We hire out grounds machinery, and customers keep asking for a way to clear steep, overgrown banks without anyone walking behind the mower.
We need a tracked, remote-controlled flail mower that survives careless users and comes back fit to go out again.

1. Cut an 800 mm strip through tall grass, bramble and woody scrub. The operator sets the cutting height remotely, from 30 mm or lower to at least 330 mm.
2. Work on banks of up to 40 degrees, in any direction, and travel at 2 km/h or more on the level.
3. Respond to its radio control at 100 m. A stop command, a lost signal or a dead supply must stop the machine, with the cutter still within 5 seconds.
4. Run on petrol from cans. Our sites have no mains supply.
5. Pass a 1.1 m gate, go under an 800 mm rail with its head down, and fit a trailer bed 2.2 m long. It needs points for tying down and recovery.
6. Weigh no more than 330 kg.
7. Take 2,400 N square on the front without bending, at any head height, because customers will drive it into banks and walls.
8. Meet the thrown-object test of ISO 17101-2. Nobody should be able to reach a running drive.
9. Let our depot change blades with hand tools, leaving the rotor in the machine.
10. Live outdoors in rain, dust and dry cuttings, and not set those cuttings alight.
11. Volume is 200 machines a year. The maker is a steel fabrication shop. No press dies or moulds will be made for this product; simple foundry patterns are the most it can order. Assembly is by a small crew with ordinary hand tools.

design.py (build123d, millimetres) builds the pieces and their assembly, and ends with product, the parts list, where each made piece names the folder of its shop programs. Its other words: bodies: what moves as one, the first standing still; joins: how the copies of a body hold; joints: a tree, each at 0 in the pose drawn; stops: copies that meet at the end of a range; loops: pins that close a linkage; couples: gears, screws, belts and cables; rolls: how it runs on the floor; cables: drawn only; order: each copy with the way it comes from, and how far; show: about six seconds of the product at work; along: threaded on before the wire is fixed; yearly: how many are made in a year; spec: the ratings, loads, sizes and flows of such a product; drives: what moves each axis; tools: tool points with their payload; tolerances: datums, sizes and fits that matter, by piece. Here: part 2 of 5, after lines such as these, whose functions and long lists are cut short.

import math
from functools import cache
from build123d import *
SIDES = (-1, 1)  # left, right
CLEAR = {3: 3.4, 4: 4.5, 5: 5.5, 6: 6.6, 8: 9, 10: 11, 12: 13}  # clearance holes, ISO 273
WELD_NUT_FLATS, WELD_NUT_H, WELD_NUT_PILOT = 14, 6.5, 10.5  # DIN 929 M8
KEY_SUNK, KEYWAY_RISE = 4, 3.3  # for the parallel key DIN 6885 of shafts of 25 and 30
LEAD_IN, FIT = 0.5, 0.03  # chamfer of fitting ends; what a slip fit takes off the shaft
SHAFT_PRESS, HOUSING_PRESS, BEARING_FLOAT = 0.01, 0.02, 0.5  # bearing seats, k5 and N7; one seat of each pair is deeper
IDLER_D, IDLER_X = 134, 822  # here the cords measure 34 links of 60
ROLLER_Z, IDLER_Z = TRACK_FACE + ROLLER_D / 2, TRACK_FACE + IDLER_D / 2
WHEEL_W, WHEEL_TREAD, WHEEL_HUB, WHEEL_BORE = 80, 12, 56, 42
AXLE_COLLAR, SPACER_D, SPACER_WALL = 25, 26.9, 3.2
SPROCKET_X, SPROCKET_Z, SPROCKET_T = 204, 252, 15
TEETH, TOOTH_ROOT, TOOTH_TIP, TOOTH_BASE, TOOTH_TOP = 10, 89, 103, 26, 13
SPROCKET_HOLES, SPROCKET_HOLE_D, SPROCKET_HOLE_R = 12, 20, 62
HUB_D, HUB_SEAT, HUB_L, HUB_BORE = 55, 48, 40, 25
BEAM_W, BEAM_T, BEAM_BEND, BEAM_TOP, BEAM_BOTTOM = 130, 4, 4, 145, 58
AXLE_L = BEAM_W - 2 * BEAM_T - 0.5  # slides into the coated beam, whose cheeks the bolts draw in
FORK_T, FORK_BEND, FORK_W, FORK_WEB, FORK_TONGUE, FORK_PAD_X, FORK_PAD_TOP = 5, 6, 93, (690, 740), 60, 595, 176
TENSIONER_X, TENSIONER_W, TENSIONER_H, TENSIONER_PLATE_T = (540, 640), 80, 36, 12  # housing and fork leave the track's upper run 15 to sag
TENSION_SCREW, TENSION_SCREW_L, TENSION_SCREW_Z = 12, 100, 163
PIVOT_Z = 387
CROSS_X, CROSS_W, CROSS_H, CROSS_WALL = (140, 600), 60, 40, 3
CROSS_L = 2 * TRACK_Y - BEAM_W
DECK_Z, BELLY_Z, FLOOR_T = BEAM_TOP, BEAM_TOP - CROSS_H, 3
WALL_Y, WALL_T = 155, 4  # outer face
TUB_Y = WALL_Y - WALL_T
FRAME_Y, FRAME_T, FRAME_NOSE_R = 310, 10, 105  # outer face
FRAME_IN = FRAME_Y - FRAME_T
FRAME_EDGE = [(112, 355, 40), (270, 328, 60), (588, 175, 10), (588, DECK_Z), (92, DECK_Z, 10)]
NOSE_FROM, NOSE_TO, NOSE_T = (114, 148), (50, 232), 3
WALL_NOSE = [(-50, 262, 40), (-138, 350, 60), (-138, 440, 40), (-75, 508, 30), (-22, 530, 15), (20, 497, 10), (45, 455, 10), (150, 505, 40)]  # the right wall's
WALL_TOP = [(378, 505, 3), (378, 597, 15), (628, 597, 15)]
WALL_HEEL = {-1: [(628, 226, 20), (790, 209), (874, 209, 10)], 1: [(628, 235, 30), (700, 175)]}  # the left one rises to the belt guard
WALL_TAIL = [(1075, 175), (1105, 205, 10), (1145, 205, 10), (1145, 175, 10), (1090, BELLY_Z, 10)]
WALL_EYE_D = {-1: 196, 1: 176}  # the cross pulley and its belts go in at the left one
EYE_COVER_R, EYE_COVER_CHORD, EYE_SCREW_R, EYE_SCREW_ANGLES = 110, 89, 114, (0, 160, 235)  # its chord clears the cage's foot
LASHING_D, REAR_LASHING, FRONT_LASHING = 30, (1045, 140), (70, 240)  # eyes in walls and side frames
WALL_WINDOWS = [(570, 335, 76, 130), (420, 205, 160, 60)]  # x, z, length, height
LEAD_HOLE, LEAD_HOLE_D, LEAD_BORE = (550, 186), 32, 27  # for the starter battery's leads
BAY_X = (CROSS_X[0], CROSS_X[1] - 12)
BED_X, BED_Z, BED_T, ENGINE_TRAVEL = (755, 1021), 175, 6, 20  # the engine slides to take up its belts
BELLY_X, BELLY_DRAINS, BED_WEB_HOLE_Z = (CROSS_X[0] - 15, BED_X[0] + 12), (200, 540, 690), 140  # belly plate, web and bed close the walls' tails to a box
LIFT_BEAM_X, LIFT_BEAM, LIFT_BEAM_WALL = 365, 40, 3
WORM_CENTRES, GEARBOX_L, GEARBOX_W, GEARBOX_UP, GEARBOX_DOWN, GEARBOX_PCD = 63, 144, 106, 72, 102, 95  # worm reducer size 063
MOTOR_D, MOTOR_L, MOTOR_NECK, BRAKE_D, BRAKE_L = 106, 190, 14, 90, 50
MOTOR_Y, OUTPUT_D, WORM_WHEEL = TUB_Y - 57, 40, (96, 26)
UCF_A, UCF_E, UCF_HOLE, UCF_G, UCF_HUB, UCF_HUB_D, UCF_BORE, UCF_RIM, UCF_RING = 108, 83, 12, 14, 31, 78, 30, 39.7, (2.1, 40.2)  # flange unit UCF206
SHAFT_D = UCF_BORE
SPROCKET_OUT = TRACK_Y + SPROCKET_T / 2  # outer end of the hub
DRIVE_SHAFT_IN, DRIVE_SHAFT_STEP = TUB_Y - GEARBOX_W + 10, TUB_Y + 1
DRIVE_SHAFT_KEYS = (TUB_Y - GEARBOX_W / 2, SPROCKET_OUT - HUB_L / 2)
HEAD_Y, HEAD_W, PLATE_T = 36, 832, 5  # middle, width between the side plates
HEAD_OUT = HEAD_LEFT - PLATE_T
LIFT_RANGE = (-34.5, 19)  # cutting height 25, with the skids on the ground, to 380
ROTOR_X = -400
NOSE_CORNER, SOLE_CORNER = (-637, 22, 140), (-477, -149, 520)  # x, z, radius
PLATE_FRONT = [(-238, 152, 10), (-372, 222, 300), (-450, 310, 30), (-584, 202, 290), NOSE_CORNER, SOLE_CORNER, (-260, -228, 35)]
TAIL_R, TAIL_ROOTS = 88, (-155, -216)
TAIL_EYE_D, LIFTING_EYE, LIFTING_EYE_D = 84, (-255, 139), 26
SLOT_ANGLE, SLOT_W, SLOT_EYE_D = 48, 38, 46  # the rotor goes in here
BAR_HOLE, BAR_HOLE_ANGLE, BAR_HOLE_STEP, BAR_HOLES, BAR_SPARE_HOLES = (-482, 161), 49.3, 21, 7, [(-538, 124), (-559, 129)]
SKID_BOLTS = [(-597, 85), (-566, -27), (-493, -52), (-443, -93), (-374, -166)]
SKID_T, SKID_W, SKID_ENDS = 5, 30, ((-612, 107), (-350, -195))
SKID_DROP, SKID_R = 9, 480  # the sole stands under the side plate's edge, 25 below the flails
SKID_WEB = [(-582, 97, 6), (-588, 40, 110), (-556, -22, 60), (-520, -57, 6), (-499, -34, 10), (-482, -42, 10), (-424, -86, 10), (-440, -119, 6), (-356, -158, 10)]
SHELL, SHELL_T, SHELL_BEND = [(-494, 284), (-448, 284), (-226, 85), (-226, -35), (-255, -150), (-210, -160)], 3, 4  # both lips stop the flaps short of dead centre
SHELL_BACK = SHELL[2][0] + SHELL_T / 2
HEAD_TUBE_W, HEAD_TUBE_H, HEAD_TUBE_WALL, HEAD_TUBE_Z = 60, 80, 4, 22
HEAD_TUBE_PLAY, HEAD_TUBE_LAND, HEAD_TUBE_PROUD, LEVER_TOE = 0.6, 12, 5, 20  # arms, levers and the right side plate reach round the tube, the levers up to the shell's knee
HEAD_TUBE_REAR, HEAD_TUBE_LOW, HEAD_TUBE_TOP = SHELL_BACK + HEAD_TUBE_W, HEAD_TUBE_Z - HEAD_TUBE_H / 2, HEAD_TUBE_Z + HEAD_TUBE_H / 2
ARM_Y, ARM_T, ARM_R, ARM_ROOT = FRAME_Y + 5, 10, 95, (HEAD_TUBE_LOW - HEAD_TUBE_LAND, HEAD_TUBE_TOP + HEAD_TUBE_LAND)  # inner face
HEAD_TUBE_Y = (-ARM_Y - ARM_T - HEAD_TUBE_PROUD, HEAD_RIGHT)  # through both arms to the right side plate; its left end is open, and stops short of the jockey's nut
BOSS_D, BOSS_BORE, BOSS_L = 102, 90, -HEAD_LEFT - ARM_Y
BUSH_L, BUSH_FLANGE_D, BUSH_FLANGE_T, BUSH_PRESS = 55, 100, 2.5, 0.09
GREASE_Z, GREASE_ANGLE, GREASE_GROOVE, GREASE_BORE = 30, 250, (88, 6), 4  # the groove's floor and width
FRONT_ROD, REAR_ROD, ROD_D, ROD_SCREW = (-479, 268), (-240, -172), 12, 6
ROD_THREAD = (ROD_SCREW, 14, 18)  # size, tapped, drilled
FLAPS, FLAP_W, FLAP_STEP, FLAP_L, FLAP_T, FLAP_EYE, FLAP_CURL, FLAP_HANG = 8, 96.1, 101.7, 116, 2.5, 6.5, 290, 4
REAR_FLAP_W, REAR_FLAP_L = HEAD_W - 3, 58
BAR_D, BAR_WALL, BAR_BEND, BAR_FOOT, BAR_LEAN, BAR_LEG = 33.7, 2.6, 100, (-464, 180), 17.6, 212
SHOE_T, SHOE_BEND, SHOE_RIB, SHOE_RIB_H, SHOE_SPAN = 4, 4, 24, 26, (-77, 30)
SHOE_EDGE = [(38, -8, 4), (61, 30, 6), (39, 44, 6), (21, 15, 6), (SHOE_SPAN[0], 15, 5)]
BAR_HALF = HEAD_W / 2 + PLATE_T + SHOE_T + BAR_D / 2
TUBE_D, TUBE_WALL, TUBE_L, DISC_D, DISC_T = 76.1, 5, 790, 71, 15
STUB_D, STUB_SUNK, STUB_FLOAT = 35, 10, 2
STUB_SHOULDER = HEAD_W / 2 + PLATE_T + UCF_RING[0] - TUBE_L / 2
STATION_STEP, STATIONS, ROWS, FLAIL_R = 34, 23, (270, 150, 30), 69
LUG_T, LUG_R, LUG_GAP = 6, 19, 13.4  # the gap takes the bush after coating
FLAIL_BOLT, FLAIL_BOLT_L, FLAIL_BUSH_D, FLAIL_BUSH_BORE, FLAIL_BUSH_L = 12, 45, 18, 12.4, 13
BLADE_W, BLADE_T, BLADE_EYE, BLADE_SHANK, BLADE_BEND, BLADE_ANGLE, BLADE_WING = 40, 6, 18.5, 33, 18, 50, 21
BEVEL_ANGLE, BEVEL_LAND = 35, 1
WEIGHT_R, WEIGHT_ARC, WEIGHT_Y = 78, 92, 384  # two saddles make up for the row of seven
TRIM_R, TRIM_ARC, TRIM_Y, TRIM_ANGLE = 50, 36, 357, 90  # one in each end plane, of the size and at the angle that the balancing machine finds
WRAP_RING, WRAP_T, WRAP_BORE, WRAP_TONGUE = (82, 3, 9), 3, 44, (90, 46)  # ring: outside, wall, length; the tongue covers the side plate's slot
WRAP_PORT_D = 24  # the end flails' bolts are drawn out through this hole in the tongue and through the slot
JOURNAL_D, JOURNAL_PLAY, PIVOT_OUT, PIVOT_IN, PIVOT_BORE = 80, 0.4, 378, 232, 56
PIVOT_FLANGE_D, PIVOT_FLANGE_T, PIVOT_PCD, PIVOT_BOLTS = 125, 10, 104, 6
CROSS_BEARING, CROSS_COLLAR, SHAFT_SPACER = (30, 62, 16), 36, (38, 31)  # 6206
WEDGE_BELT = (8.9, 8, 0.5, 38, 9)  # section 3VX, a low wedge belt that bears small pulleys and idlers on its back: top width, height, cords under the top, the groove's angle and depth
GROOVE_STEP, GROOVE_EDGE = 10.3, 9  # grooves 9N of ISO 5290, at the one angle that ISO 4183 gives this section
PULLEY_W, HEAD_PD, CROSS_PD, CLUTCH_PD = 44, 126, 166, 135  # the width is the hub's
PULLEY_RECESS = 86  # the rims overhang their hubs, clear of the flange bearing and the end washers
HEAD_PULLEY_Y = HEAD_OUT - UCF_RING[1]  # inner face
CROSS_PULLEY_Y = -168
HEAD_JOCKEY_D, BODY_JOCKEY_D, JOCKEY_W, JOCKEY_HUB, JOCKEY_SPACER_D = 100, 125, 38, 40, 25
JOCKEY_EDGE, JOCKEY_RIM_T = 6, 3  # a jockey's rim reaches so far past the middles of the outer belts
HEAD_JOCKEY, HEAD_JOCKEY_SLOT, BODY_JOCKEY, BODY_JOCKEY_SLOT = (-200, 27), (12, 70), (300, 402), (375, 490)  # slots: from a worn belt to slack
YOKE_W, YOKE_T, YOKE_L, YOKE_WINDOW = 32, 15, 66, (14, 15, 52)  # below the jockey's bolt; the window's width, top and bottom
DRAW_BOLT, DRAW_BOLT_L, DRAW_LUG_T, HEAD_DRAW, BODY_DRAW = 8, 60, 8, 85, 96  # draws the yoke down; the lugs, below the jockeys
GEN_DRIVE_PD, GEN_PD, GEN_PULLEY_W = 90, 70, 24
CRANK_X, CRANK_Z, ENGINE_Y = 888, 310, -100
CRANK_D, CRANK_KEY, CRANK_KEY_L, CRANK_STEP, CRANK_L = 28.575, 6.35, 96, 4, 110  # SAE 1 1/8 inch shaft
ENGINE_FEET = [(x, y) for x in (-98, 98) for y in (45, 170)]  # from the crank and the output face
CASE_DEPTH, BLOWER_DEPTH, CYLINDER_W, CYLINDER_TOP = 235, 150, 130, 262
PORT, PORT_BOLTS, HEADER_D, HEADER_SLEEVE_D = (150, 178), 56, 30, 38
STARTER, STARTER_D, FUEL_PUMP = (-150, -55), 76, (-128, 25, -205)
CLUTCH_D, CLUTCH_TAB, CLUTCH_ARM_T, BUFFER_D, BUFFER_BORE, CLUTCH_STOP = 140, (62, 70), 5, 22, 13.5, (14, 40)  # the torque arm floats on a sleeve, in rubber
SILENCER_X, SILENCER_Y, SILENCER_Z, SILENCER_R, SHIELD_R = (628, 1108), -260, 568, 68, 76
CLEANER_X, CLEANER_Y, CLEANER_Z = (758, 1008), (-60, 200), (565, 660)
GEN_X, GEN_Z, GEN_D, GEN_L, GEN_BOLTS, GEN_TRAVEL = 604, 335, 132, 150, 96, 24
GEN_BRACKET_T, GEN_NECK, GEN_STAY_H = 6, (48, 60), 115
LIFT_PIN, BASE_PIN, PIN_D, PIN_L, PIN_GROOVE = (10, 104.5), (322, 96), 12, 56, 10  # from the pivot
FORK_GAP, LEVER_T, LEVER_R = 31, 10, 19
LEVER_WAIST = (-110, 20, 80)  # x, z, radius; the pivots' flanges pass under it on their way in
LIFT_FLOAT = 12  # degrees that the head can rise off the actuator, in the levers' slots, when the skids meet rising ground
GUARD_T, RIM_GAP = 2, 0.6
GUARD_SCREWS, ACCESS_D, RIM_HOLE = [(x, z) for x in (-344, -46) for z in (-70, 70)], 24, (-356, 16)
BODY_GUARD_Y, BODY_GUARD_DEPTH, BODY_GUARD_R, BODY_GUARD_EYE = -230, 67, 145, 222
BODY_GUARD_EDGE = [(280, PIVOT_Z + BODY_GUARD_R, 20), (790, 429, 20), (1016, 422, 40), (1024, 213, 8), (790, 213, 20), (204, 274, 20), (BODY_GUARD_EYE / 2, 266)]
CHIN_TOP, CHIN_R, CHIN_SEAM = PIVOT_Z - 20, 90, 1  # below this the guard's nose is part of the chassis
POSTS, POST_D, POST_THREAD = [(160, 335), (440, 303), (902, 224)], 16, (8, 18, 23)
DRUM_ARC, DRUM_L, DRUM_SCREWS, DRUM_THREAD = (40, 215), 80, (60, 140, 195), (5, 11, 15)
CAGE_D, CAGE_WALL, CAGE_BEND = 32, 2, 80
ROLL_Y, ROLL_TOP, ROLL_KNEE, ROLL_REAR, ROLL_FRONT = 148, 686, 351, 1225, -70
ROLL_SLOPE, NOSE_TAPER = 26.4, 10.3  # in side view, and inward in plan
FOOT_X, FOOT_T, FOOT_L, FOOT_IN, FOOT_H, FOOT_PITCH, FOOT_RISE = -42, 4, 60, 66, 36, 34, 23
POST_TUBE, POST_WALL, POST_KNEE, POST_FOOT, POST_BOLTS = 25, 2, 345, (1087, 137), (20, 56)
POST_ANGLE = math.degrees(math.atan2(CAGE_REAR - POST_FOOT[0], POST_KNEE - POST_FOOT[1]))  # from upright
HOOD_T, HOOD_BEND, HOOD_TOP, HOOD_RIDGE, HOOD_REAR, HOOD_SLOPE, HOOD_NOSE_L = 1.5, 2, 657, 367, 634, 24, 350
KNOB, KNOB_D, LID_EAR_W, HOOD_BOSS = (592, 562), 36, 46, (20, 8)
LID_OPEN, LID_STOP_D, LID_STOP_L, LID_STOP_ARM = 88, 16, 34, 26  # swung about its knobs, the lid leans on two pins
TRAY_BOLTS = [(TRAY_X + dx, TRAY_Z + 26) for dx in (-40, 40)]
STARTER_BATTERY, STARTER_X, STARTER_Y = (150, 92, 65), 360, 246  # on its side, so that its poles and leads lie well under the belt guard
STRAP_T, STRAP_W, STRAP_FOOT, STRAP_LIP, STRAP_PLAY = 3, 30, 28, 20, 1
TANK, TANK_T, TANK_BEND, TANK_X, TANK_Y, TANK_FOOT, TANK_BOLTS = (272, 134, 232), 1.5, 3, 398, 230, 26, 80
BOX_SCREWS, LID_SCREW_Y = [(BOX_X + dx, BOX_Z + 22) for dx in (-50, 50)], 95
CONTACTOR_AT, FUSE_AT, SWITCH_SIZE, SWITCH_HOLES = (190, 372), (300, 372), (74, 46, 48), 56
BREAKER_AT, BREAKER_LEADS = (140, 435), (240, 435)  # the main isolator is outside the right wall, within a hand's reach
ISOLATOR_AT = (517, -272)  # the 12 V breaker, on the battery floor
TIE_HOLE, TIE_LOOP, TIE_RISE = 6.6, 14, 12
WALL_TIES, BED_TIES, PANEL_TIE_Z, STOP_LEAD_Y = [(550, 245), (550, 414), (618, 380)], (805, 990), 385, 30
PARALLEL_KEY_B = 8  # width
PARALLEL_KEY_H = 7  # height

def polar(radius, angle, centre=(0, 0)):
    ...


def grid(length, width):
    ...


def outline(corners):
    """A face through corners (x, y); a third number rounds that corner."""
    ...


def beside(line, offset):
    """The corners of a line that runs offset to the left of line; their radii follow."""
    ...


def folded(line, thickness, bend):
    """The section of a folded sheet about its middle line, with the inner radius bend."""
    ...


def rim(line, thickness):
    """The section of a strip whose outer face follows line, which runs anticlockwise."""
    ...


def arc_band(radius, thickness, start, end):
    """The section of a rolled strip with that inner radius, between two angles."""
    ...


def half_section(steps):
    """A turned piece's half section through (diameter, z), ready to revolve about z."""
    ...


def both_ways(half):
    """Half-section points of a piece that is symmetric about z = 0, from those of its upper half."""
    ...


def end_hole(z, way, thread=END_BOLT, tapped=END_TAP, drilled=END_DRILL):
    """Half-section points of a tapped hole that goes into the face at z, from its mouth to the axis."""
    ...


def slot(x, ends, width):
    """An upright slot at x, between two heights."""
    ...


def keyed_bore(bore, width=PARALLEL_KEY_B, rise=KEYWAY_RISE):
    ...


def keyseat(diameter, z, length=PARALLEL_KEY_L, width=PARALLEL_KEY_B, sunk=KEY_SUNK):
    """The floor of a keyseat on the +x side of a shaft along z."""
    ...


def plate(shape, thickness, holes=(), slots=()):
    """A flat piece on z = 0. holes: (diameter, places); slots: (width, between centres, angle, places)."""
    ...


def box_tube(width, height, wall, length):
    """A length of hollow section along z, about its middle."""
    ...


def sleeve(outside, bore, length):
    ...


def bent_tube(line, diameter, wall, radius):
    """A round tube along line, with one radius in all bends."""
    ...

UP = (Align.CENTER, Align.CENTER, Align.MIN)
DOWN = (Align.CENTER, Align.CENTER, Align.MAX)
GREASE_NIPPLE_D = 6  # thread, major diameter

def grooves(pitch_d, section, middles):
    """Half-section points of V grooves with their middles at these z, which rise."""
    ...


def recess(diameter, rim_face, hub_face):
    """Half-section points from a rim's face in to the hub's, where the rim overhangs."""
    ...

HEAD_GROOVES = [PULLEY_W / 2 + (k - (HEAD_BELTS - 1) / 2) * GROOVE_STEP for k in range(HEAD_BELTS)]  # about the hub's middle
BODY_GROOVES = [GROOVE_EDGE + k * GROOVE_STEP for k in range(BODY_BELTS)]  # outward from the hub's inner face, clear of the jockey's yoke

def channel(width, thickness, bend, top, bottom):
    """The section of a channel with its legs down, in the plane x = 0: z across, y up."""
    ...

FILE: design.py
def make_axle_spacer():
    return sleeve(SPACER_D, SPACER_D - 2 * SPACER_WALL, (AXLE_L - WHEEL_W) / 2)


def make_idler_fork():
    top, (front, rear) = BEAM_TOP + FORK_T, FORK_WEB
    shoulder, jaw, tip = BEAM_TOP - FORK_BEND - 4, SPACER_D / 2 + 10, IDLER_X + 14
    side = [(front, top), (front, IDLER_Z + 10, 10), (IDLER_X - 47, IDLER_Z - jaw, 20), (tip, IDLER_Z - jaw, 3), (tip, IDLER_Z + jaw, 3), (rear, shoulder, 4), (rear, top)]
    pad, tongue = FORK_PAD_X + FORK_T / 2, BEAM_TOP + FORK_T / 2
    with BuildPart() as fork:
        extrude(channel(FORK_W, FORK_T, FORK_BEND, top, IDLER_Z - jaw), tip, dir=(1, 0, 0))
        extrude(outline(side), FORK_W, both=True, mode=Mode.INTERSECT)
        with BuildSketch():
            with Locations((IDLER_X + 20.1, IDLER_Z)):
                SlotCenterToCenter(40, SPACER_D + 0.2)  # bears on the axle's spacers
        extrude(amount=FORK_W, both=True, mode=Mode.SUBTRACT)
        extrude(folded([(pad, FORK_PAD_TOP), (pad, tongue), (front, tongue)], FORK_T, FORK_BEND), FORK_TONGUE / 2, both=True)
    return fork.part


def make_tensioner_housing():
    with BuildPart() as housing:
        extrude(channel(TENSIONER_W, BEAM_T, BEAM_BEND, TENSIONER_H, 0), TENSIONER_X[1] - TENSIONER_X[0], dir=(1, 0, 0))
    return housing.part


def make_tensioner_plate():
    half, round_top = TENSIONER_W / 2, BEAM_T + BEAM_BEND
    return plate(outline([(-half, 0), (half, 0), (half, TENSIONER_H, round_top), (-half, TENSIONER_H, round_top)]), TENSIONER_PLATE_T, [(TENSION_SCREW, [(0, TENSION_SCREW_Z - BEAM_TOP)])])


def make_sprocket():
    root = math.sqrt(TOOTH_ROOT**2 - (TOOTH_BASE / 2) ** 2)
    tooth = outline([(root, -TOOTH_BASE / 2), (TOOTH_TIP, -TOOTH_TOP / 2, 4), (TOOTH_TIP, TOOTH_TOP / 2, 4), (root, TOOTH_BASE / 2)])
    with BuildPart() as sprocket:
        with BuildSketch():
            Circle(TOOTH_ROOT)
            with PolarLocations(0, TEETH):
                add(tooth)
            with PolarLocations(SPROCKET_HOLE_R, SPROCKET_HOLES, 8):
                Circle(SPROCKET_HOLE_D / 2, mode=Mode.SUBTRACT)
            Circle(HUB_SEAT / 2 + 0.2, mode=Mode.SUBTRACT)
        extrude(amount=SPROCKET_T / 2, both=True)
    return sprocket.part


def bore_ends(bore, length):
    """Half-section points of a bore with a lead-in at each end, from z = length down to 0."""
    return [(bore + 2 * LEAD_IN, length), (bore, length - LEAD_IN), (bore, LEAD_IN), (bore + 2 * LEAD_IN, 0)]


def make_sprocket_hub():
    step = HUB_L - SPROCKET_T
    with BuildPart() as hub:
        revolve(half_section([(HUB_D, 0), (HUB_D, step), (HUB_SEAT, step), (HUB_SEAT, HUB_L), *bore_ends(HUB_BORE, HUB_L)]), Axis.Z)
        extrude(keyed_bore(HUB_BORE), HUB_L, mode=Mode.SUBTRACT)
    return hub.part


def shaft_end(diameter, z, way):
    """Half-section points of a chamfered end at z, from the face to the round; way points into the shaft."""
    return [(diameter - 2 * LEAD_IN, z), (diameter, z + way * LEAD_IN)]


def make_drive_shaft():  # z from the machine's middle outward
    seat, end, step = HUB_BORE - FIT, SPROCKET_OUT - 1, SPROCKET_OUT - HUB_L
    with BuildPart() as shaft:
        revolve(half_section([(0, DRIVE_SHAFT_IN), *shaft_end(seat, DRIVE_SHAFT_IN, 1), (seat, DRIVE_SHAFT_STEP), *shaft_end(SHAFT_D, DRIVE_SHAFT_STEP, 1),
                              (SHAFT_D, step), (seat, step), *shaft_end(seat, end, -1)[::-1], *end_hole(end, -1)]), Axis.Z)
        for z in DRIVE_SHAFT_KEYS:
            extrude(keyseat(HUB_BORE, z), PARALLEL_KEY_H, mode=Mode.SUBTRACT)
    return shaft.part


GEARBOX_BOLTS = [polar(GEARBOX_PCD / 2, a) for a in (45, 135, 225, 315)]


def make_gear_motor(side):  # worm reducer, brushless motor and brake; its face on z = 0
    middle, half = side * GEARBOX_W / 2, GEARBOX_L / 2
    with BuildPart() as unit:
        extrude(outline([(-half, -GEARBOX_DOWN, 8), (half, -GEARBOX_DOWN, 8), (half, GEARBOX_UP, 25), (-half, GEARBOX_UP, 25)]), GEARBOX_W, dir=(0, 0, side))
        with BuildSketch(Plane.XZ.offset(-GEARBOX_UP)):
            with Locations((0, middle)):
                with GridLocations(0, 16, 1, 5):
                    Rectangle(GEARBOX_L, 7)
        extrude(amount=8, mode=Mode.SUBTRACT)  # cooling ribs
        with Locations(Pos(half, -WORM_CENTRES, side * (TUB_Y - MOTOR_Y)) * Rot(0, 90, 0)):
            Cylinder(36, MOTOR_NECK, align=UP)
            with Locations((0, 0, MOTOR_NECK)):
                Cylinder(MOTOR_D / 2, MOTOR_L, align=UP)
            with Locations((0, 0, MOTOR_NECK + MOTOR_L)):
                Cylinder(BRAKE_D / 2, BRAKE_L, align=UP)
        Hole(OUTPUT_D / 2 + 0.05)
        with Locations((0, 0, middle)):
            Cylinder(WORM_WHEEL[0] / 2 + 1, WORM_WHEEL[1] + 0.1, mode=Mode.SUBTRACT)
        with Locations(*GEARBOX_BOLTS):
            Cylinder(4, 32, mode=Mode.SUBTRACT)
    return unit.part


def make_gear_motor_output():  # hollow shaft with the worm wheel
    with BuildPart() as output:
        Cylinder(OUTPUT_D / 2, GEARBOX_W, align=DOWN)
        with Locations((0, 0, -GEARBOX_W / 2)):
            Cylinder(WORM_WHEEL[0] / 2, WORM_WHEEL[1])
        extrude(keyed_bore(HUB_BORE), -GEARBOX_W, mode=Mode.SUBTRACT)
    return output.part


# Chassis


def around(centre, places):
    return [(centre[0] + x, centre[1] + y) for x, y in places]


PIVOT = (0, PIVOT_Z)
PIVOT_HOLES = [polar(PIVOT_PCD / 2, k * 360 / PIVOT_BOLTS) for k in range(PIVOT_BOLTS)]
POST_HOLES = [polar(r, 90 - POST_ANGLE, POST_FOOT) for r in POST_BOLTS]
ROLL_WAY = Vector(1, -math.tan(math.radians(NOSE_TAPER)), math.tan(math.radians(ROLL_SLOPE)))  # up the left roll bar, for 1 along x


def on_roll_bar(x, side=-1):
    point = Vector(ROLL_KNEE, -ROLL_Y, ROLL_TOP) + ROLL_WAY * (x - ROLL_KNEE)
    return (point.X, -side * point.Y, point.Z)


FOOT_SEAT = polar(-CAGE_D / 2, ROLL_SLOPE + 90, on_roll_bar(FOOT_X)[::2])
FOOT_BOLTS = [polar(s * FOOT_PITCH / 2, ROLL_SLOPE, polar(FOOT_RISE, ROLL_SLOPE + 90, FOOT_SEAT)) for s in SIDES]
EYE_SCREWS = [polar(EYE_SCREW_R, angle) for angle in EYE_SCREW_ANGLES]
LID_STOP = polar(LID_STOP_ARM, 90 - LID_OPEN, polar(HOOD_REAR - KNOB[0] + LID_STOP_D / 2, -LID_OPEN, KNOB))
GUARD_CROWN = (-BODY_GUARD_R, PIVOT_Z + BODY_GUARD_R, BODY_GUARD_R)
CHIN_LINE = [(-BODY_GUARD_R, CHIN_TOP - CHIN_SEAM), (-BODY_GUARD_R, BODY_GUARD_EDGE[-1][1], CHIN_R), (BODY_GUARD_EDGE[-1][0] - CHIN_SEAM, BODY_GUARD_EDGE[-1][1])]
NOSE_ANGLE = math.degrees(math.atan2(NOSE_TO[1] - NOSE_FROM[1], NOSE_TO[0] - NOSE_FROM[0]))


def make_cross_member():
    return box_tube(CROSS_W, CROSS_H, CROSS_WALL, CROSS_L)


def make_belly_plate():
    return plate(Pos(sum(BELLY_X) / 2, 0) * RectangleRounded(BELLY_X[1] - BELLY_X[0], 2 * WALL_Y + 16, 6), FLOOR_T, [(20, [(x, s * 100) for x in BELLY_DRAINS for s in SIDES])])


def wall(side):
    front, rear = CROSS_X[0] + CROSS_W / 2, (CROSS_X[1] - CROSS_W / 2, CROSS_X[1] + CROSS_W / 2)
    foot = [(rear[1], BELLY_Z), (rear[1], DECK_Z, 2), (rear[0], DECK_Z, 2), (rear[0], BELLY_Z), (front, BELLY_Z), (front, DECK_Z, 2), (NOSE_FROM[0], DECK_Z), NOSE_FROM, NOSE_TO]
    (x, z), chin_z = POSTS[2], CHIN_LINE[1][1]
    ear = [(x - 14, z + 12, 8), (x + 14, z + 12, 8), (x + 45, BED_Z)] if side < 0 else []
    nose = [(NOSE_TO[0] - 26, chin_z, 10), CHIN_LINE[1], GUARD_CROWN, BODY_GUARD_EDGE[0], (330, WALL_TOP[0][1], 10)] if side < 0 else WALL_NOSE  # the left one is the back of the belt guard
    switches = [] if side < 0 else [(x + s * SWITCH_HOLES / 2, z) for x, z in (CONTACTOR_AT, FUSE_AT, BREAKER_AT) for s in SIDES]
    with BuildPart() as part:
        with BuildSketch():
            add(outline(nose + WALL_TOP + WALL_HEEL[side] + ear + WALL_TAIL + foot))
            for x, z, length, height in WALL_WINDOWS:
                with Locations((x, z)):
                    RectangleRounded(length, height, 20, mode=Mode.SUBTRACT)
            for diameter, places in ((WALL_EYE_D[side], [PIVOT]), (SHAFT_D + 14, [(SPROCKET_X, SPROCKET_Z)]), (CLEAR[6], [KNOB, *BOX_SCREWS, *switches]),
                                     (CLEAR[8], around((SPROCKET_X, SPROCKET_Z), GEARBOX_BOLTS) + POST_HOLES + TRAY_BOLTS), (WELD_NUT_PILOT, FOOT_BOLTS),
                                     (LASHING_D, [REAR_LASHING]), (LEAD_HOLE_D, [LEAD_HOLE if side < 0 else BREAKER_LEADS])):
                with Locations(*places):
                    Circle(diameter / 2, mode=Mode.SUBTRACT)
            if side < 0:
                add(slot(BODY_JOCKEY[0], BODY_JOCKEY_SLOT, CLEAR[12]), mode=Mode.SUBTRACT)
                for diameter, places in ((TIE_HOLE, WALL_TIES), (WELD_NUT_PILOT, around(PIVOT, EYE_SCREWS))):
                    with Locations(*places):
                        Circle(diameter / 2, mode=Mode.SUBTRACT)
        extrude(amount=WALL_T)
    return part.part


def make_left_wall():
    return wall(-1)


def make_right_wall():
    return wall(1)


def make_side_frame():
    r, start, end = FRAME_NOSE_R, DRUM_ARC[0] - 5, DRUM_ARC[1] + 13
    with BuildPart() as frame:
        with BuildSketch():
            add(outline([polar(r, start, PIVOT), *FRAME_EDGE, polar(r, end, PIVOT)][::-1]))
            with Locations(PIVOT):
                Circle(r)
                Circle(JOURNAL_D / 2 + 0.2, mode=Mode.SUBTRACT)
                with Locations(*PIVOT_HOLES):
                    Circle(4, mode=Mode.SUBTRACT)
            with Locations((SPROCKET_X, SPROCKET_Z)):
                Circle(SLOT_EYE_D / 2, mode=Mode.SUBTRACT)
                with GridLocations(UCF_E, UCF_E, 2, 2):
                    Circle(5, mode=Mode.SUBTRACT)
            with Locations(FRONT_LASHING):
                Circle(LASHING_D / 2, mode=Mode.SUBTRACT)
        extrude(amount=FRAME_T)
        for angle in DRUM_SCREWS:
            mouth = Pos(*polar(r, angle, PIVOT), FRAME_T / 2) * Rot(0, 0, angle) * Rot(0, -90, 0)
            revolve(mouth * half_section([(0, 0), *end_hole(0, 1, *DRUM_THREAD)]), Axis(mouth), mode=Mode.SUBTRACT)
    return frame.part


def make_nose_plate():
    return plate(Rectangle(math.dist(NOSE_FROM, NOSE_TO), 2 * FRAME_IN, align=(Align.MIN, Align.CENTER)), NOSE_T)


TANK_HOLES = around((TANK_X, TANK_Y), grid(TANK[0] + TANK_FOOT + 4, TANK_BOLTS))
SWITCH_POSTS, STUD_X = [(s * SWITCH_HOLES / 2, 0) for s in SIDES], 22


def strap_holes(width):
    return [s * ((width + STRAP_PLAY + STRAP_FOOT) / 2 + STRAP_T + 2) for s in SIDES]


STARTER_HOLES = [(STARTER_X + x, -STARTER_Y) for x in strap_holes(STARTER_BATTERY[0])]


def bay_floor(side, holes):
    near, far = sorted((side * WALL_Y, side * FRAME_IN))
    return plate(outline([(BAY_X[0], near), (BAY_X[1], near), (BAY_X[1], far), (BAY_X[0], far)]), FLOOR_T, [holes, (60, [(SPROCKET_X - 10, (near + far) / 2)])])


def make_battery_floor():
    return bay_floor(-1, (CLEAR[6], STARTER_HOLES + around(ISOLATOR_AT, SWITCH_POSTS)))


def make_tank_floor():
    return bay_floor(1, (CLEAR[8], TANK_HOLES))


def make_engine_bed():
    shape = outline([(BED_X[0], -TUB_Y), (BED_X[1], -TUB_Y), (BED_X[1], TUB_Y), (BED_X[0], TUB_Y)])
    return plate(shape, BED_T, [(TIE_HOLE, [(x, STOP_LEAD_Y) for x in BED_TIES])], [(CLEAR[10], ENGINE_TRAVEL, 0, around((CRANK_X, ENGINE_Y), ENGINE_FEET)), (110, 90, 90, [(CRANK_X, 0)])])


def make_bed_web():  # under the bed's front edge
    return plate(outline([(-TUB_Y, BELLY_Z), (TUB_Y, BELLY_Z), (TUB_Y, BED_Z - BED_T), (-TUB_Y, BED_Z - BED_T)]), WALL_T, [(LEAD_HOLE_D, [(STOP_LEAD_Y, BED_WEB_HOLE_Z)])])


def make_lid_stop():
    with BuildPart() as pin:
        Cylinder(LID_STOP_D / 2, LID_STOP_L, align=UP)
    return pin.part


def make_lift_beam():
    return box_tube(LIFT_BEAM, LIFT_BEAM, LIFT_BEAM_WALL, 2 * TUB_Y)


def make_lift_lug():  # about its pin
    back, half = LIFT_BEAM_X - LIFT_BEAM / 2 - BASE_PIN[0], LEVER_R - 1
    return plate(outline([(-half, -half, half - 1), (back, -half), (back, half), (-half, half, half - 1)]), LEVER_T, [(PIN_D + 0.3, [(0, 0)])])


def make_generator_bracket():  # about the generator's axis
    half, foot, (width, height) = (GEN_BOLTS + GEN_TRAVEL) / 2 + 15, DECK_Z - GEN_Z, GEN_NECK
    front, rear = (CROSS_X[1] - GEN_X + s * width / 2 for s in SIDES)
    shape = outline([(front, foot), (rear, foot), (rear, foot + height, 30), (half, -half, 20), (half, GEN_BOLTS / 2 + 16, 12), (-half, GEN_BOLTS / 2 + 16, 12), (-half, -half, 20), (front, foot + height, 30)])
    return plate(shape, GEN_BRACKET_T, slots=[(GEN_PD + 10, GEN_TRAVEL, 0, [(0, 0)]), (CLEAR[8], GEN_TRAVEL, 0, grid(GEN_BOLTS, GEN_BOLTS))])


def make_generator_stay():  # between the left wall and the bracket
    return plate(outline([(-TUB_Y, 0), (ENGINE_Y, 0), (ENGINE_Y, GEN_STAY_H), (-TUB_Y, GEN_STAY_H)]), GEN_BRACKET_T)


def make_guard_post():
    length = -BODY_GUARD_Y - GUARD_T - WALL_Y
    with BuildPart() as post:
        revolve(half_section([(0, 0), (POST_D, 0), *shaft_end(POST_D, length, -1)[::-1], *end_hole(length, -1, *POST_THREAD)]), Axis.Z)
    return post.part


# Head, from the pivot's axis

BAR_ROW = [polar(-k * BAR_HOLE_STEP, BAR_HOLE_ANGLE, BAR_HOLE) for k in range(BAR_HOLES)]
ROTOR_BOLTS = [polar(UCF_E / math.sqrt(2), SLOT_ANGLE + a, (ROTOR_X, 0)) for a in (45, 135, 225, 315)]

def side_plate(tail):
    over_tube = [(-196, -140, 80), *((HEAD_TUBE_REAR + HEAD_TUBE_LAND, z, 30) for z in ARM_ROOT)]  # the right one closes the head tube's end
    rear = [(TAIL_ROOTS[0], -TAIL_R, 40), (TAIL_R, -TAIL_R, TAIL_R), (TAIL_R, TAIL_R, TAIL_R), (TAIL_ROOTS[1], TAIL_R, 35)] if tail else over_tube
    with BuildPart() as part:
        with BuildSketch():
            add(outline(PLATE_FRONT + rear))
            with Locations(Pos(ROTOR_X, 0) * Rot(0, 0, SLOT_ANGLE)):
                Circle(SLOT_EYE_D / 2, mode=Mode.SUBTRACT)
                add(outline([(0, SLOT_W / 2), (-125, SLOT_W / 2, 25), (-165, 62), (-165, -62), (-125, -SLOT_W / 2, 25), (0, -SLOT_W / 2)]), mode=Mode.SUBTRACT)
            for diameter, places in ((CLEAR[10], BAR_ROW + BAR_SPARE_HOLES + SKID_BOLTS + ROTOR_BOLTS), (CLEAR[ROD_SCREW], [FRONT_ROD, REAR_ROD]), (LIFTING_EYE_D, [LIFTING_EYE])):
                with Locations(*places):
                    Circle(diameter / 2, mode=Mode.SUBTRACT)
            if tail:
                Circle(TAIL_EYE_D / 2, mode=Mode.SUBTRACT)
                with Locations(*GUARD_SCREWS):
                    Circle(WELD_NUT_PILOT / 2, mode=Mode.SUBTRACT)
                add(slot(HEAD_JOCKEY[0], HEAD_JOCKEY_SLOT, CLEAR[12]), mode=Mode.SUBTRACT)
        extrude(amount=PLATE_T)
    return part.part


def make_left_side_plate():
    return side_plate(True)


def make_right_side_plate():
    return side_plate(False)


def make_head_shell():
    with BuildPart() as shell:
        extrude(folded(SHELL, SHELL_T, SHELL_BEND), HEAD_W / 2, both=True)
    return shell.part


def make_head_tube():
    return box_tube(HEAD_TUBE_W, HEAD_TUBE_H, HEAD_TUBE_WALL, HEAD_TUBE_Y[1] - HEAD_TUBE_Y[0])


HEAD_TUBE_NOTCH = Pos(SHELL_BACK, HEAD_TUBE_Z) * RectangleRounded(2 * HEAD_TUBE_W, HEAD_TUBE_H + HEAD_TUBE_PLAY, 2 * HEAD_TUBE_WALL - 1)  # open toward the shell


def make_head_arm():
    with BuildPart() as arm:
        with BuildSketch():
            Circle(ARM_R)
            add(outline([(SHELL_BACK, ARM_ROOT[0]), polar(ARM_R, 252), polar(ARM_R, 100), (SHELL_BACK, ARM_ROOT[1])]))
            Circle(BOSS_D / 2 + 0.2, mode=Mode.SUBTRACT)
            add(HEAD_TUBE_NOTCH, mode=Mode.SUBTRACT)
        extrude(amount=ARM_T)
    return arm.part


GREASE_WAY = Pos(0, 0, GREASE_Z) * Rot(0, 90, 0)


def make_pivot_boss():  # both are bored in line once the head is welded
    with BuildPart() as boss:
        revolve(half_section([(BOSS_D, 0), (BOSS_D, BOSS_L), *bore_ends(BOSS_BORE, BOSS_L)]), Axis.Z)
        with Locations(GREASE_WAY):
            Cylinder(GREASE_NIPPLE_D / 2, BOSS_D, align=UP, mode=Mode.SUBTRACT)
    return boss.part


def make_pivot_bush():
    seat, (floor, width) = BOSS_BORE + BUSH_PRESS, GREASE_GROOVE
    groove = [(seat, GREASE_Z - width / 2), (floor, GREASE_Z - width / 2), (floor, GREASE_Z + width / 2), (seat, GREASE_Z + width / 2)]
    with BuildPart() as bush:
        revolve(half_section([(JOURNAL_D + 2 * LEAD_IN, -BUSH_FLANGE_T), (BUSH_FLANGE_D, -BUSH_FLANGE_T), (BUSH_FLANGE_D, 0), (seat, 0), *groove, *shaft_end(seat, BUSH_L, -1)[::-1],
                              (JOURNAL_D, BUSH_L), (JOURNAL_D, LEAD_IN - BUSH_FLANGE_T)]), Axis.Z)
        with Locations(GREASE_WAY):
            Cylinder(GREASE_BORE / 2, BOSS_D, align=UP, mode=Mode.SUBTRACT)
    return bush.part


FLOAT_SLOT = SlotArc(CenterArc((0, 0), math.hypot(*LIFT_PIN), math.degrees(math.atan2(LIFT_PIN[1], LIFT_PIN[0])), LIFT_FLOAT), PIN_D + 0.3)


def make_lift_lever():  # the head's weight holds the pin at the slot's rear end
    low, (x, z) = HEAD_TUBE_LOW - HEAD_TUBE_LAND, LIFT_PIN
    with BuildPart() as lever:
        with BuildSketch():
            add(outline([(SHELL_BACK, low), (HEAD_TUBE_REAR + HEAD_TUBE_LAND, low, 20), LEVER_WAIST, (x + LEVER_R + 2, z - 12, 14), (x + LEVER_R, z + LEVER_R, 16),
                         (-30, z + LEVER_R, 80), (SHELL_BACK, HEAD_TUBE_TOP + LEVER_TOE)]))
            add(HEAD_TUBE_NOTCH, mode=Mode.SUBTRACT)
            add(FLOAT_SLOT, mode=Mode.SUBTRACT)
        extrude(amount=LEVER_T)
    return lever.part


SKID_DOWN = 270 + LIFT_RANGE[0]  # toward the ground, with the head on its skids
SKID_LINE = [SKID_ENDS[0], NOSE_CORNER, (*polar(SKID_DROP, SKID_DOWN, SOLE_CORNER), SKID_R), polar(SKID_DROP, SKID_DOWN, SKID_ENDS[1])]


def make_skid_shoe():
    with BuildPart() as shoe:
        extrude(rim(SKID_LINE, SKID_T), (SKID_W + SKID_T) / 2, both=True)
    return shoe.part


def make_skid_web():
    return plate(outline(beside(SKID_LINE, SKID_T) + SKID_WEB[::-1]), SKID_T, [(CLEAR[10], SKID_BOLTS)])


PUSH_BAR = [(0, -BAR_HALF), (BAR_LEG, -BAR_HALF), (BAR_LEG, BAR_HALF), (0, BAR_HALF)]


def make_push_bar():
    return bent_tube(PUSH_BAR, BAR_D, BAR_WALL, BAR_BEND)


def make_left_bar_shoe():  # x along the row of holes, from the top one
    rib, root = SHOE_T / 2 - SHOE_RIB, SHOE_T + SHOE_BEND - SHOE_RIB + 1
    with BuildPart() as shoe:
        with BuildSketch():
            add(outline([(SHOE_SPAN[0], root), (SHOE_SPAN[1], root), *SHOE_EDGE]))
            with Locations(*((-k * BAR_HOLE_STEP, 0) for k in range(4))):
                Circle(CLEAR[10] / 2, mode=Mode.SUBTRACT)
        extrude(amount=SHOE_T)
        extrude(Plane.YZ.offset(SHOE_SPAN[0]) * folded([(root, SHOE_T / 2), (rib, SHOE_T / 2), (rib, SHOE_RIB_H)], SHOE_T, SHOE_BEND), SHOE_SPAN[1] - SHOE_SPAN[0], dir=(1, 0, 0))
    return shoe.part


def make_right_bar_shoe():
    return mirror(make_left_bar_shoe(), Plane.XY)


def flap(width, length):
    """Hangs along -y from a curled eye about z."""
    with BuildPart() as part:
        with BuildSketch():
            add(arc_band(FLAP_EYE, FLAP_T, 0, FLAP_CURL))
            with Locations((FLAP_EYE, 0)):
                Rectangle(FLAP_T, length, align=(Align.MIN, Align.MAX))
        extrude(amount=width / 2, both=True)
    return part.part


def make_front_flap():
    return flap(FLAP_W, FLAP_L)


def make_rear_flap():
    return flap(REAR_FLAP_W, REAR_FLAP_L)


def make_flap_rod():
    side = [*end_hole(HEAD_W / 2, -1, *ROD_THREAD)[::-1], (ROD_D, HEAD_W / 2)]
    with BuildPart() as rod:
        revolve(half_section(both_ways(side)), Axis.Z)
    return rod.part


# Rotor
# Discs, stubs and lugs are welded in a fixture that centres them on the tube's outside. The rotor is straightened, its journals are ground between centres,
# and it is balanced with its flails in two planes, to grade G16, by the trim weights.


def make_rotor_tube():
    with BuildPart() as tube:
        Cylinder(TUBE_D / 2, TUBE_L)
        Hole(TUBE_D / 2 - TUBE_WALL)
    return tube.part


def make_rotor_disc():
    return plate(Circle(DISC_D / 2), DISC_T, [(STUB_D + 0.4, [(0, 0)])])


RING_L = UCF_RING[1] - UCF_RING[0]
ROTOR_KEY = STUB_SHOULDER + RING_L + PULLEY_W / 2


def make_drive_stub():  # z from the tube's end outward
    end, seat = STUB_SHOULDER + RING_L + PULLEY_W - 1, SHAFT_D - FIT
    with BuildPart() as stub:
        revolve(half_section([(0, -STUB_SUNK), (STUB_D, -STUB_SUNK), (STUB_D, STUB_SHOULDER), (SHAFT_D, STUB_SHOULDER), (SHAFT_D, STUB_SHOULDER + RING_L), (seat, STUB_SHOULDER + RING_L),
                              *shaft_end(seat, end, -1)[::-1], *end_hole(end, -1)]), Axis.Z)
        extrude(keyseat(SHAFT_D, ROTOR_KEY), PARALLEL_KEY_H, mode=Mode.SUBTRACT)
    return stub.part


def make_idle_stub():  # its shoulder stands clear of the bearing
    end = STUB_SHOULDER + RING_L
    with BuildPart() as stub:
        revolve(half_section([(0, -STUB_SUNK), (STUB_D, -STUB_SUNK), (STUB_D, STUB_SHOULDER - STUB_FLOAT), (SHAFT_D, STUB_SHOULDER - STUB_FLOAT), *shaft_end(SHAFT_D, end, -1)[::-1], (0, end)]), Axis.Z)
    return stub.part


def make_flail_lug():  # from the rotor's axis
    with BuildPart() as lug:
        with BuildSketch():
            Polygon(polar(TUBE_D / 2, -34), polar(LUG_R, -81, (FLAIL_R, 0)), polar(LUG_R, 81, (FLAIL_R, 0)), polar(TUBE_D / 2, 34), align=None)
            Circle(TUBE_D / 2, mode=Mode.SUBTRACT)
            with Locations((FLAIL_R, 0)):
                Circle(LUG_R)
                Circle(FLAIL_BOLT / 2 + 0.25, mode=Mode.SUBTRACT)
        extrude(amount=LUG_T / 2, both=True)
    return lug.part


def make_flail_bush():
    return sleeve(FLAIL_BUSH_D, FLAIL_BUSH_BORE, FLAIL_BUSH_L)


BLADE_KNEE = BLADE_SHANK + (BLADE_BEND + BLADE_T / 2) * math.tan(math.radians(BLADE_ANGLE / 2))
BLADE_TIP = polar(BLADE_KNEE - BLADE_SHANK + BLADE_WING, BLADE_ANGLE, (BLADE_KNEE, BLADE_T / 2))
WING = Pos(BLADE_TIP[0], 0, BLADE_TIP[1]) * Rot(0, -BLADE_ANGLE, 0)  # the middle of the tip, x along the wing


def make_flail_blade(bevelled=True):  # along x from its eye, bent up
    depth = BLADE_T - BEVEL_LAND
    reach = depth / math.tan(math.radians(BEVEL_ANGLE))
    with BuildPart() as blade:
        extrude(Plane.XZ * folded([(0, BLADE_T / 2), (BLADE_KNEE, BLADE_T / 2), BLADE_TIP], BLADE_T, BLADE_BEND), BLADE_W / 2, both=True)
        Cylinder(BLADE_W / 2, BLADE_T, align=UP)
        Hole(BLADE_EYE / 2)
        for s in SIDES if bevelled else ():  # both edges cut, so that a worn blade is turned round
            wedge = outline([(s * BLADE_W / 2, -BLADE_T / 2 + depth), (s * BLADE_W / 2, -BLADE_T / 2), (s * (BLADE_W / 2 - reach), -BLADE_T / 2)])
            extrude(WING * Plane.YZ.location * wedge, 2 * BLADE_WING, both=True, mode=Mode.SUBTRACT)
    return blade.part


def saddle(radius, arc):
    """A weight that sits on the rotor tube, about +x."""
    with BuildPart() as weight:
        extrude(arc_band(TUBE_D / 2, radius - TUBE_D / 2, -arc / 2, arc / 2), DISC_T / 2, both=True)
    return weight.part


def make_balance_weight():
    return saddle(WEIGHT_R, WEIGHT_ARC)


def make_trim_weight():
    return saddle(TRIM_R, TRIM_ARC)


def make_wrap_plate():  # inside the side plate, on the bearing's bolts; the slot runs along -x
    reach, width = WRAP_TONGUE
    shape = RectangleRounded(UCF_A, UCF_A, (UCF_A - UCF_E) / 2) + outline([(0, width / 2), (-reach, width / 2, 5), (-reach, -width / 2, 5), (0, -width / 2)])
    return plate(shape, WRAP_T, [(WRAP_BORE, [(0, 0)]), (WRAP_PORT_D, [(-FLAIL_R, 0)]), (CLEAR[10], grid(UCF_E, UCF_E))])


def make_wrap_ring():  # reaches over the rotor's disc, and keeps grass and wire from the bearing
    outside, wall, length = WRAP_RING
    return sleeve(outside, outside - 2 * wall, length)


# Pivots, cross shaft and belt drives


def pivot_journal():
    """Half-section points from the flange's rim to the journal's end; z from the machine's middle outward."""
    journal = JOURNAL_D - JOURNAL_PLAY
    return [(PIVOT_FLANGE_D, FRAME_IN - PIVOT_FLANGE_T), (PIVOT_FLANGE_D, FRAME_IN), (journal, FRAME_IN), *shaft_end(journal, PIVOT_OUT, -1)[::-1]]


def make_pivot_housing():
    seat, deep = CROSS_BEARING[1] - HOUSING_PRESS, CROSS_BEARING[2]
    inside = [(seat + 2 * LEAD_IN, PIVOT_OUT), (seat, PIVOT_OUT - LEAD_IN), (seat, PIVOT_OUT - deep), (PIVOT_BORE, PIVOT_OUT - deep), (PIVOT_BORE, PIVOT_IN + deep + BEARING_FLOAT), (seat, PIVOT_IN + deep + BEARING_FLOAT), (seat, PIVOT_IN + LEAD_IN), (seat + 2 * LEAD_IN, PIVOT_IN)]
    with BuildPart() as housing:
        revolve(half_section([(JOURNAL_D - 4, PIVOT_IN), (JOURNAL_D - 4, FRAME_IN - PIVOT_FLANGE_T), *pivot_journal(), *inside]), Axis.Z)
        with Locations(*((*p, FRAME_IN) for p in PIVOT_HOLES)):
            Hole(CLEAR[8] / 2)
    return housing.part


def make_pivot_stub():
    with BuildPart() as stub:
        revolve(half_section([(CROSS_BEARING[1], FRAME_IN - PIVOT_FLANGE_T), *pivot_journal(), (CROSS_BEARING[1], PIVOT_OUT)]), Axis.Z)
        with Locations(*((*p, FRAME_IN) for p in PIVOT_HOLES)):
            Hole(CLEAR[8] / 2)
    return stub.part


CROSS_ENDS = (-CROSS_PULLEY_Y + 1, -HEAD_PULLEY_Y + PULLEY_W - 1)
CROSS_KEYS = (-CROSS_PULLEY_Y + PULLEY_W / 2, -HEAD_PULLEY_Y + PULLEY_W / 2)
CROSS_SHOULDERS, CROSS_SEAT = (PIVOT_IN + CROSS_BEARING[2], PIVOT_OUT - CROSS_BEARING[2]), CROSS_BEARING[0] + SHAFT_PRESS


def make_cross_shaft():  # z from the machine's middle outward
    (inner, outer), (a, b), seat = CROSS_ENDS, CROSS_SHOULDERS, SHAFT_D - FIT
    with BuildPart() as shaft:
        revolve(half_section([*end_hole(inner, 1)[::-1], *shaft_end(seat, inner, 1), (seat, PIVOT_IN), (CROSS_SEAT, PIVOT_IN), (CROSS_SEAT, a), (CROSS_COLLAR, a), (CROSS_COLLAR, b), (CROSS_SEAT, b),
                              (CROSS_SEAT, PIVOT_OUT), (seat, PIVOT_OUT), *shaft_end(seat, outer, -1)[::-1], *end_hole(outer, -1)]), Axis.Z)
        for z in CROSS_KEYS:
            extrude(keyseat(SHAFT_D, z), PARALLEL_KEY_H, mode=Mode.SUBTRACT)
    return shaft.part


def make_inner_shaft_spacer():
    return sleeve(*SHAFT_SPACER, PIVOT_IN + CROSS_PULLEY_Y - PULLEY_W)


def make_outer_shaft_spacer():
    return sleeve(*SHAFT_SPACER, -HEAD_PULLEY_Y - PIVOT_OUT)


def pulley(pitch_d, section, width, middles, bore, key):
    top, start, end = pitch_d + 2 * section[2], min(0, middles[0] - GROOVE_EDGE), max(width, middles[-1] + GROOVE_EDGE)
    with BuildPart() as part:
        revolve(half_section([(top, start), *grooves(pitch_d, section, middles), (top, end), *recess(PULLEY_RECESS, end, width), *bore_ends(bore, width), *recess(PULLEY_RECESS, start, 0)[::-1]]), Axis.Z)
        extrude(keyed_bore(bore, *key), width, mode=Mode.SUBTRACT)
    return part.part


def make_head_pulley():
    return pulley(HEAD_PD, WEDGE_BELT, PULLEY_W, HEAD_GROOVES, SHAFT_D, (PARALLEL_KEY_B, KEYWAY_RISE))


def make_cross_pulley():
    return pulley(CROSS_PD, WEDGE_BELT, PULLEY_W, BODY_GROOVES, SHAFT_D, (PARALLEL_KEY_B, KEYWAY_RISE))


CRANK_BORE, CRANK_KEYWAY = CRANK_D + 0.025, (CRANK_KEY, 3.1)


def make_engine_pulley():
    return pulley(GEN_DRIVE_PD, WEDGE_BELT, GEN_PULLEY_W, [GEN_PULLEY_W / 2], CRANK_BORE, CRANK_KEYWAY)


HEAD_BELT = [(ROTOR_X, 0, HEAD_PD / 2), (0, 0, HEAD_PD / 2), (*HEAD_JOCKEY, -HEAD_JOCKEY_D / 2 - WEDGE_BELT[2])]
BODY_BELT = [(*PIVOT, CROSS_PD / 2), (CRANK_X, CRANK_Z, CLUTCH_PD / 2), (*BODY_JOCKEY, -BODY_JOCKEY_D / 2 - WEDGE_BELT[2])]
GEN_BELT = [(GEN_X, GEN_Z, GEN_PD / 2), (CRANK_X, CRANK_Z, GEN_DRIVE_PD / 2)]


JOCKEY_SET = (PULLEY_W - JOCKEY_HUB) / 2  # the hub's inner face, beyond the pulleys'


def make_jockey_hub():
    return sleeve(JOCKEY_SPACER_D, 12.2, JOCKEY_HUB)


def make_jockey_wheel(diameter, middles):
    edge, inside = (JOCKEY_HUB - JOCKEY_W) / 2, diameter - 2 * JOCKEY_RIM_T
    start, end = middles[0] - JOCKEY_SET - JOCKEY_EDGE, middles[-1] - JOCKEY_SET + JOCKEY_EDGE
    with BuildPart() as wheel:  # with its two sealed bearings
        revolve(half_section([(JOCKEY_SPACER_D + 0.1, edge), *recess(inside, start, edge)[::-1], (diameter, start, 1), (diameter, end, 1), *recess(inside, end, edge + JOCKEY_W), (JOCKEY_SPACER_D + 0.1, edge + JOCKEY_W)]), Axis.Z)
    return wheel.part


def make_head_jockey_spacer():
    return sleeve(JOCKEY_SPACER_D, CLEAR[12], HEAD_OUT - YOKE_T - HEAD_PULLEY_Y + JOCKEY_SET)


DRAW_WAY = Pos(0, -YOKE_L, YOKE_T / 2) * Rot(-90, 0, 0)


def make_jockey_yoke(tapped=True):  # about the jockey's bolt; the draw bolt's tip runs in the window
    half, (width, top, bottom) = YOKE_W / 2, YOKE_WINDOW
    with BuildPart() as yoke:
        with BuildSketch():
            add(outline([(-half, -YOKE_L, 3), (half, -YOKE_L, 3), (half, half, half - 1), (-half, half, half - 1)]))
            Circle(CLEAR[12] / 2, mode=Mode.SUBTRACT)
            with Locations((0, -(top + bottom) / 2)):
                RectangleRounded(width, bottom - top, 2.5, mode=Mode.SUBTRACT)
        extrude(amount=YOKE_T)
        if tapped:
            with Locations(DRAW_WAY):
                Cylinder(DRAW_BOLT / 2, YOKE_L - bottom + 1, align=UP, mode=Mode.SUBTRACT)
    return yoke.part


def make_body_draw_lug():  # stands on the wall along y = 0; the head has one like it
    half = YOKE_W / 2
    return plate(outline([(-half, 0), (half, 0), (half, YOKE_T, 5), (-half, YOKE_T, 5)]), DRAW_LUG_T, [(CLEAR[DRAW_BOLT], [(0, YOKE_T / 2)])])


# Engine and generator, from the output face, z along the shaft

CYLINDERS = (45, 135)
PORTS = [(s * PORT[0], PORT[1]) for s in SIDES]
PORT_HOLES = [(x + s * PORT_BOLTS / 2, y) for x, y in PORTS for s in SIDES]
ENGINE_FOOT = BED_Z - CRANK_Z


def make_engine():
    with BuildPart() as engine:
        extrude(outline([(-118, ENGINE_FOOT), (118, ENGINE_FOOT), (118, ENGINE_FOOT + 22), (100, ENGINE_FOOT + 30), (124, -20, 60), (90, 120, 40), (-90, 120, 40), (-124, -20, 60), (-100, ENGINE_FOOT + 30), (-118, ENGINE_FOOT + 22)]), -CASE_DEPTH)
        for angle in CYLINDERS:
            with Locations(Rot(0, 0, angle) * Pos(0, 0, -CASE_DEPTH / 2)):
                with Locations((CYLINDER_TOP / 2, 0, 0)):
                    Box(CYLINDER_TOP, CYLINDER_W - 30, CASE_DEPTH - 60)
                with Locations(*((x, 0, 0) for x in range(130, 200, 12))):
                    Box(4, CYLINDER_W, CASE_DEPTH - 30)  # fins
                with Locations((CYLINDER_TOP - 32, 0, 0)):
                    Box(64, CYLINDER_W, CASE_DEPTH - 30)  # head
                with Locations((CYLINDER_TOP + 12, 0, 0)):
                    Box(24, CYLINDER_W - 40, CASE_DEPTH - 100)  # rocker cover
        with BuildSketch():
            with Locations(*PORTS):
                SlotCenterToCenter(PORT_BOLTS, 36)  # exhaust ports
        extrude(amount=-30)
        with Locations((0, 190, -CASE_DEPTH / 2 - 20)):
            Box(90, 2 * (CLEANER_Z[0] - CRANK_Z - 190), 110)  # carburettor with the throttle actuator
        with Locations((*STARTER, -CASE_DEPTH)):
            Cylinder(STARTER_D / 2, 170, align=UP)
        with Locations(Pos(FUEL_PUMP) * Rot(0, 90, 0)):
            Cylinder(24, 24, align=UP)
        with Locations(Pos(110, -50, -80) * Rot(0, 90, 0)):
            Cylinder(36, 70, align=UP)  # oil filter
        Cylinder(17.55, 60, align=DOWN, mode=Mode.SUBTRACT)
        with Locations(*PORT_HOLES, CLUTCH_TAB):
            Cylinder(4, 20, align=DOWN, mode=Mode.SUBTRACT)
        with Locations(*(Pos(x, ENGINE_FOOT, -y) * Rot(-90, 0, 0) for x, y in ENGINE_FEET)):
            Cylinder(5, 21, align=UP, mode=Mode.SUBTRACT)
    return engine.part


def make_engine_blower():
    face = -CASE_DEPTH - BLOWER_DEPTH
    with BuildPart() as blower:
        extrude(Plane.XY.offset(-CASE_DEPTH) * outline([(-95, -128, 60), (95, -128, 60), (215, 120, 30), (130, 235, 20), (-130, 235, 20), (-215, 120, 30)]), -BLOWER_DEPTH)
        chamfer(blower.edges().group_by(Axis.Z)[0], 15)
        with BuildSketch(Plane.XY.offset(face)):  # fan screen
            for r in range(94, 29, -16):
                Circle(r + 9)
                Circle(r, mode=Mode.SUBTRACT)
            for angle in (0, 60, 120):
                Rectangle(240, 7, rotation=angle, mode=Mode.SUBTRACT)
        extrude(amount=12, mode=Mode.SUBTRACT)
    return blower.part


def make_air_cleaner():
    (x0, x1), (low, top) = (x - CRANK_X for x in CLEANER_X), (z - CRANK_Z for z in CLEANER_Z)
    with BuildPart() as cleaner:
        extrude(Plane.XY.offset(ENGINE_Y - CLEANER_Y[0]) * outline([(x0, low), (x1, low), (x1, top - 35, 10), (x1 - 30, top, 20), (x0 + 20, top, 20), (x0, top - 20, 10)]), CLEANER_Y[0] - CLEANER_Y[1])
        fillet(cleaner.edges().group_by(Axis.Z)[-1] + cleaner.edges().group_by(Axis.Z)[0], 6)
    return cleaner.part


CRANK_KEY_Z, CRANK_KEY_SUNK = CRANK_STEP + CRANK_L / 2 - 2, 3.6


def make_crankshaft():
    with BuildPart() as crank:
        revolve(half_section([(0, -59), (35, -59), (35, CRANK_STEP), (CRANK_D, CRANK_STEP), *shaft_end(CRANK_D, CRANK_L, -1)[::-1], *end_hole(CRANK_L, -1)]), Axis.Z)
        extrude(keyseat(CRANK_D, CRANK_KEY_Z, CRANK_KEY_L, CRANK_KEY, CRANK_KEY_SUNK), PARALLEL_KEY_H, mode=Mode.SUBTRACT)
    return crank.part


def make_crank_key():  # stands on x = 0, along z
    with BuildPart() as key:
        with BuildSketch(Plane.YZ):
            SlotOverall(CRANK_KEY_L, CRANK_KEY, rotation=90)
        extrude(amount=CRANK_KEY)
    return key.part


CLUTCH_FROM, CLUTCH_PULLEY = CRANK_STEP + GEN_PULLEY_W, ENGINE_Y - CROSS_PULLEY_Y


def make_clutch_coil():
    with BuildPart() as coil:
        with BuildSketch(Plane.XY.offset(CLUTCH_FROM + 2)):
            Circle(CLUTCH_D / 2)
            Circle(25.05, mode=Mode.SUBTRACT)
        extrude(amount=26)
        with BuildSketch(Plane.XY.offset(CLUTCH_FROM + 2)):  # torque arm
            SlotCenterPoint([0.85 * v for v in CLUTCH_TAB], CLUTCH_TAB, BUFFER_D + 14)
        extrude(amount=CLUTCH_ARM_T)
        with Locations(CLUTCH_TAB):
            Hole(BUFFER_D / 2)
    return coil.part


def make_clutch_buffer():  # lets the arm move 1.5 each way, so that nothing cocks the coil's bearing
    bore, lip, top = BUFFER_BORE, BUFFER_D + 5, CLUTCH_ARM_T
    with BuildPart() as buffer:
        revolve(half_section([(bore, -2), (BUFFER_D, -2), (lip - 2, 0), (BUFFER_D, 0), (BUFFER_D, top), (lip, top), (lip, top + 2), (bore, top + 2)]), Axis.Z)
    return buffer.part


def make_clutch_stop():
    return sleeve(CLUTCH_STOP[0], CLEAR[8], CLUTCH_STOP[1])


def make_clutch_pulley():  # hub, armature and pulley, engaged
    top, end, face = CLUTCH_PD + 2 * WEDGE_BELT[2], CLUTCH_PULLEY + PULLEY_W, CLUTCH_PULLEY + BODY_GROOVES[-1] + GROOVE_EDGE
    with BuildPart() as part:
        revolve(half_section([(20, CLUTCH_FROM), (50, CLUTCH_FROM), (50, CLUTCH_FROM + 29), (top, CLUTCH_FROM + 29), *grooves(CLUTCH_PD, WEDGE_BELT, [CLUTCH_PULLEY + z for z in BODY_GROOVES]),
                              (top, face), *recess(PULLEY_RECESS, face, end), (20, end)]), Axis.Z)
        extrude(keyed_bore(CRANK_BORE, *CRANK_KEYWAY), end, mode=Mode.SUBTRACT)
    return part.part


SILENCER_AT = (SILENCER_Z - CRANK_Z, ENGINE_Y - SILENCER_Y)
SILENCER_SPAN = [x - CRANK_X for x in SILENCER_X]


def along_silencer(x):
    """A plane across the silencer: its x points up, its y outward."""
    return Plane(origin=(x, *SILENCER_AT), x_dir=(0, 1, 0), z_dir=(1, 0, 0))


def pear(radius, tail):
    with BuildSketch() as sketch:
        Circle(radius)
        Polygon(polar(radius, -33), (0, 0), polar(radius, -165), polar(tail, -105), align=None)
    return sketch.sketch


HEADER = [(0, 0), (0, 45), (60, 130)]  # from its port: up, outward
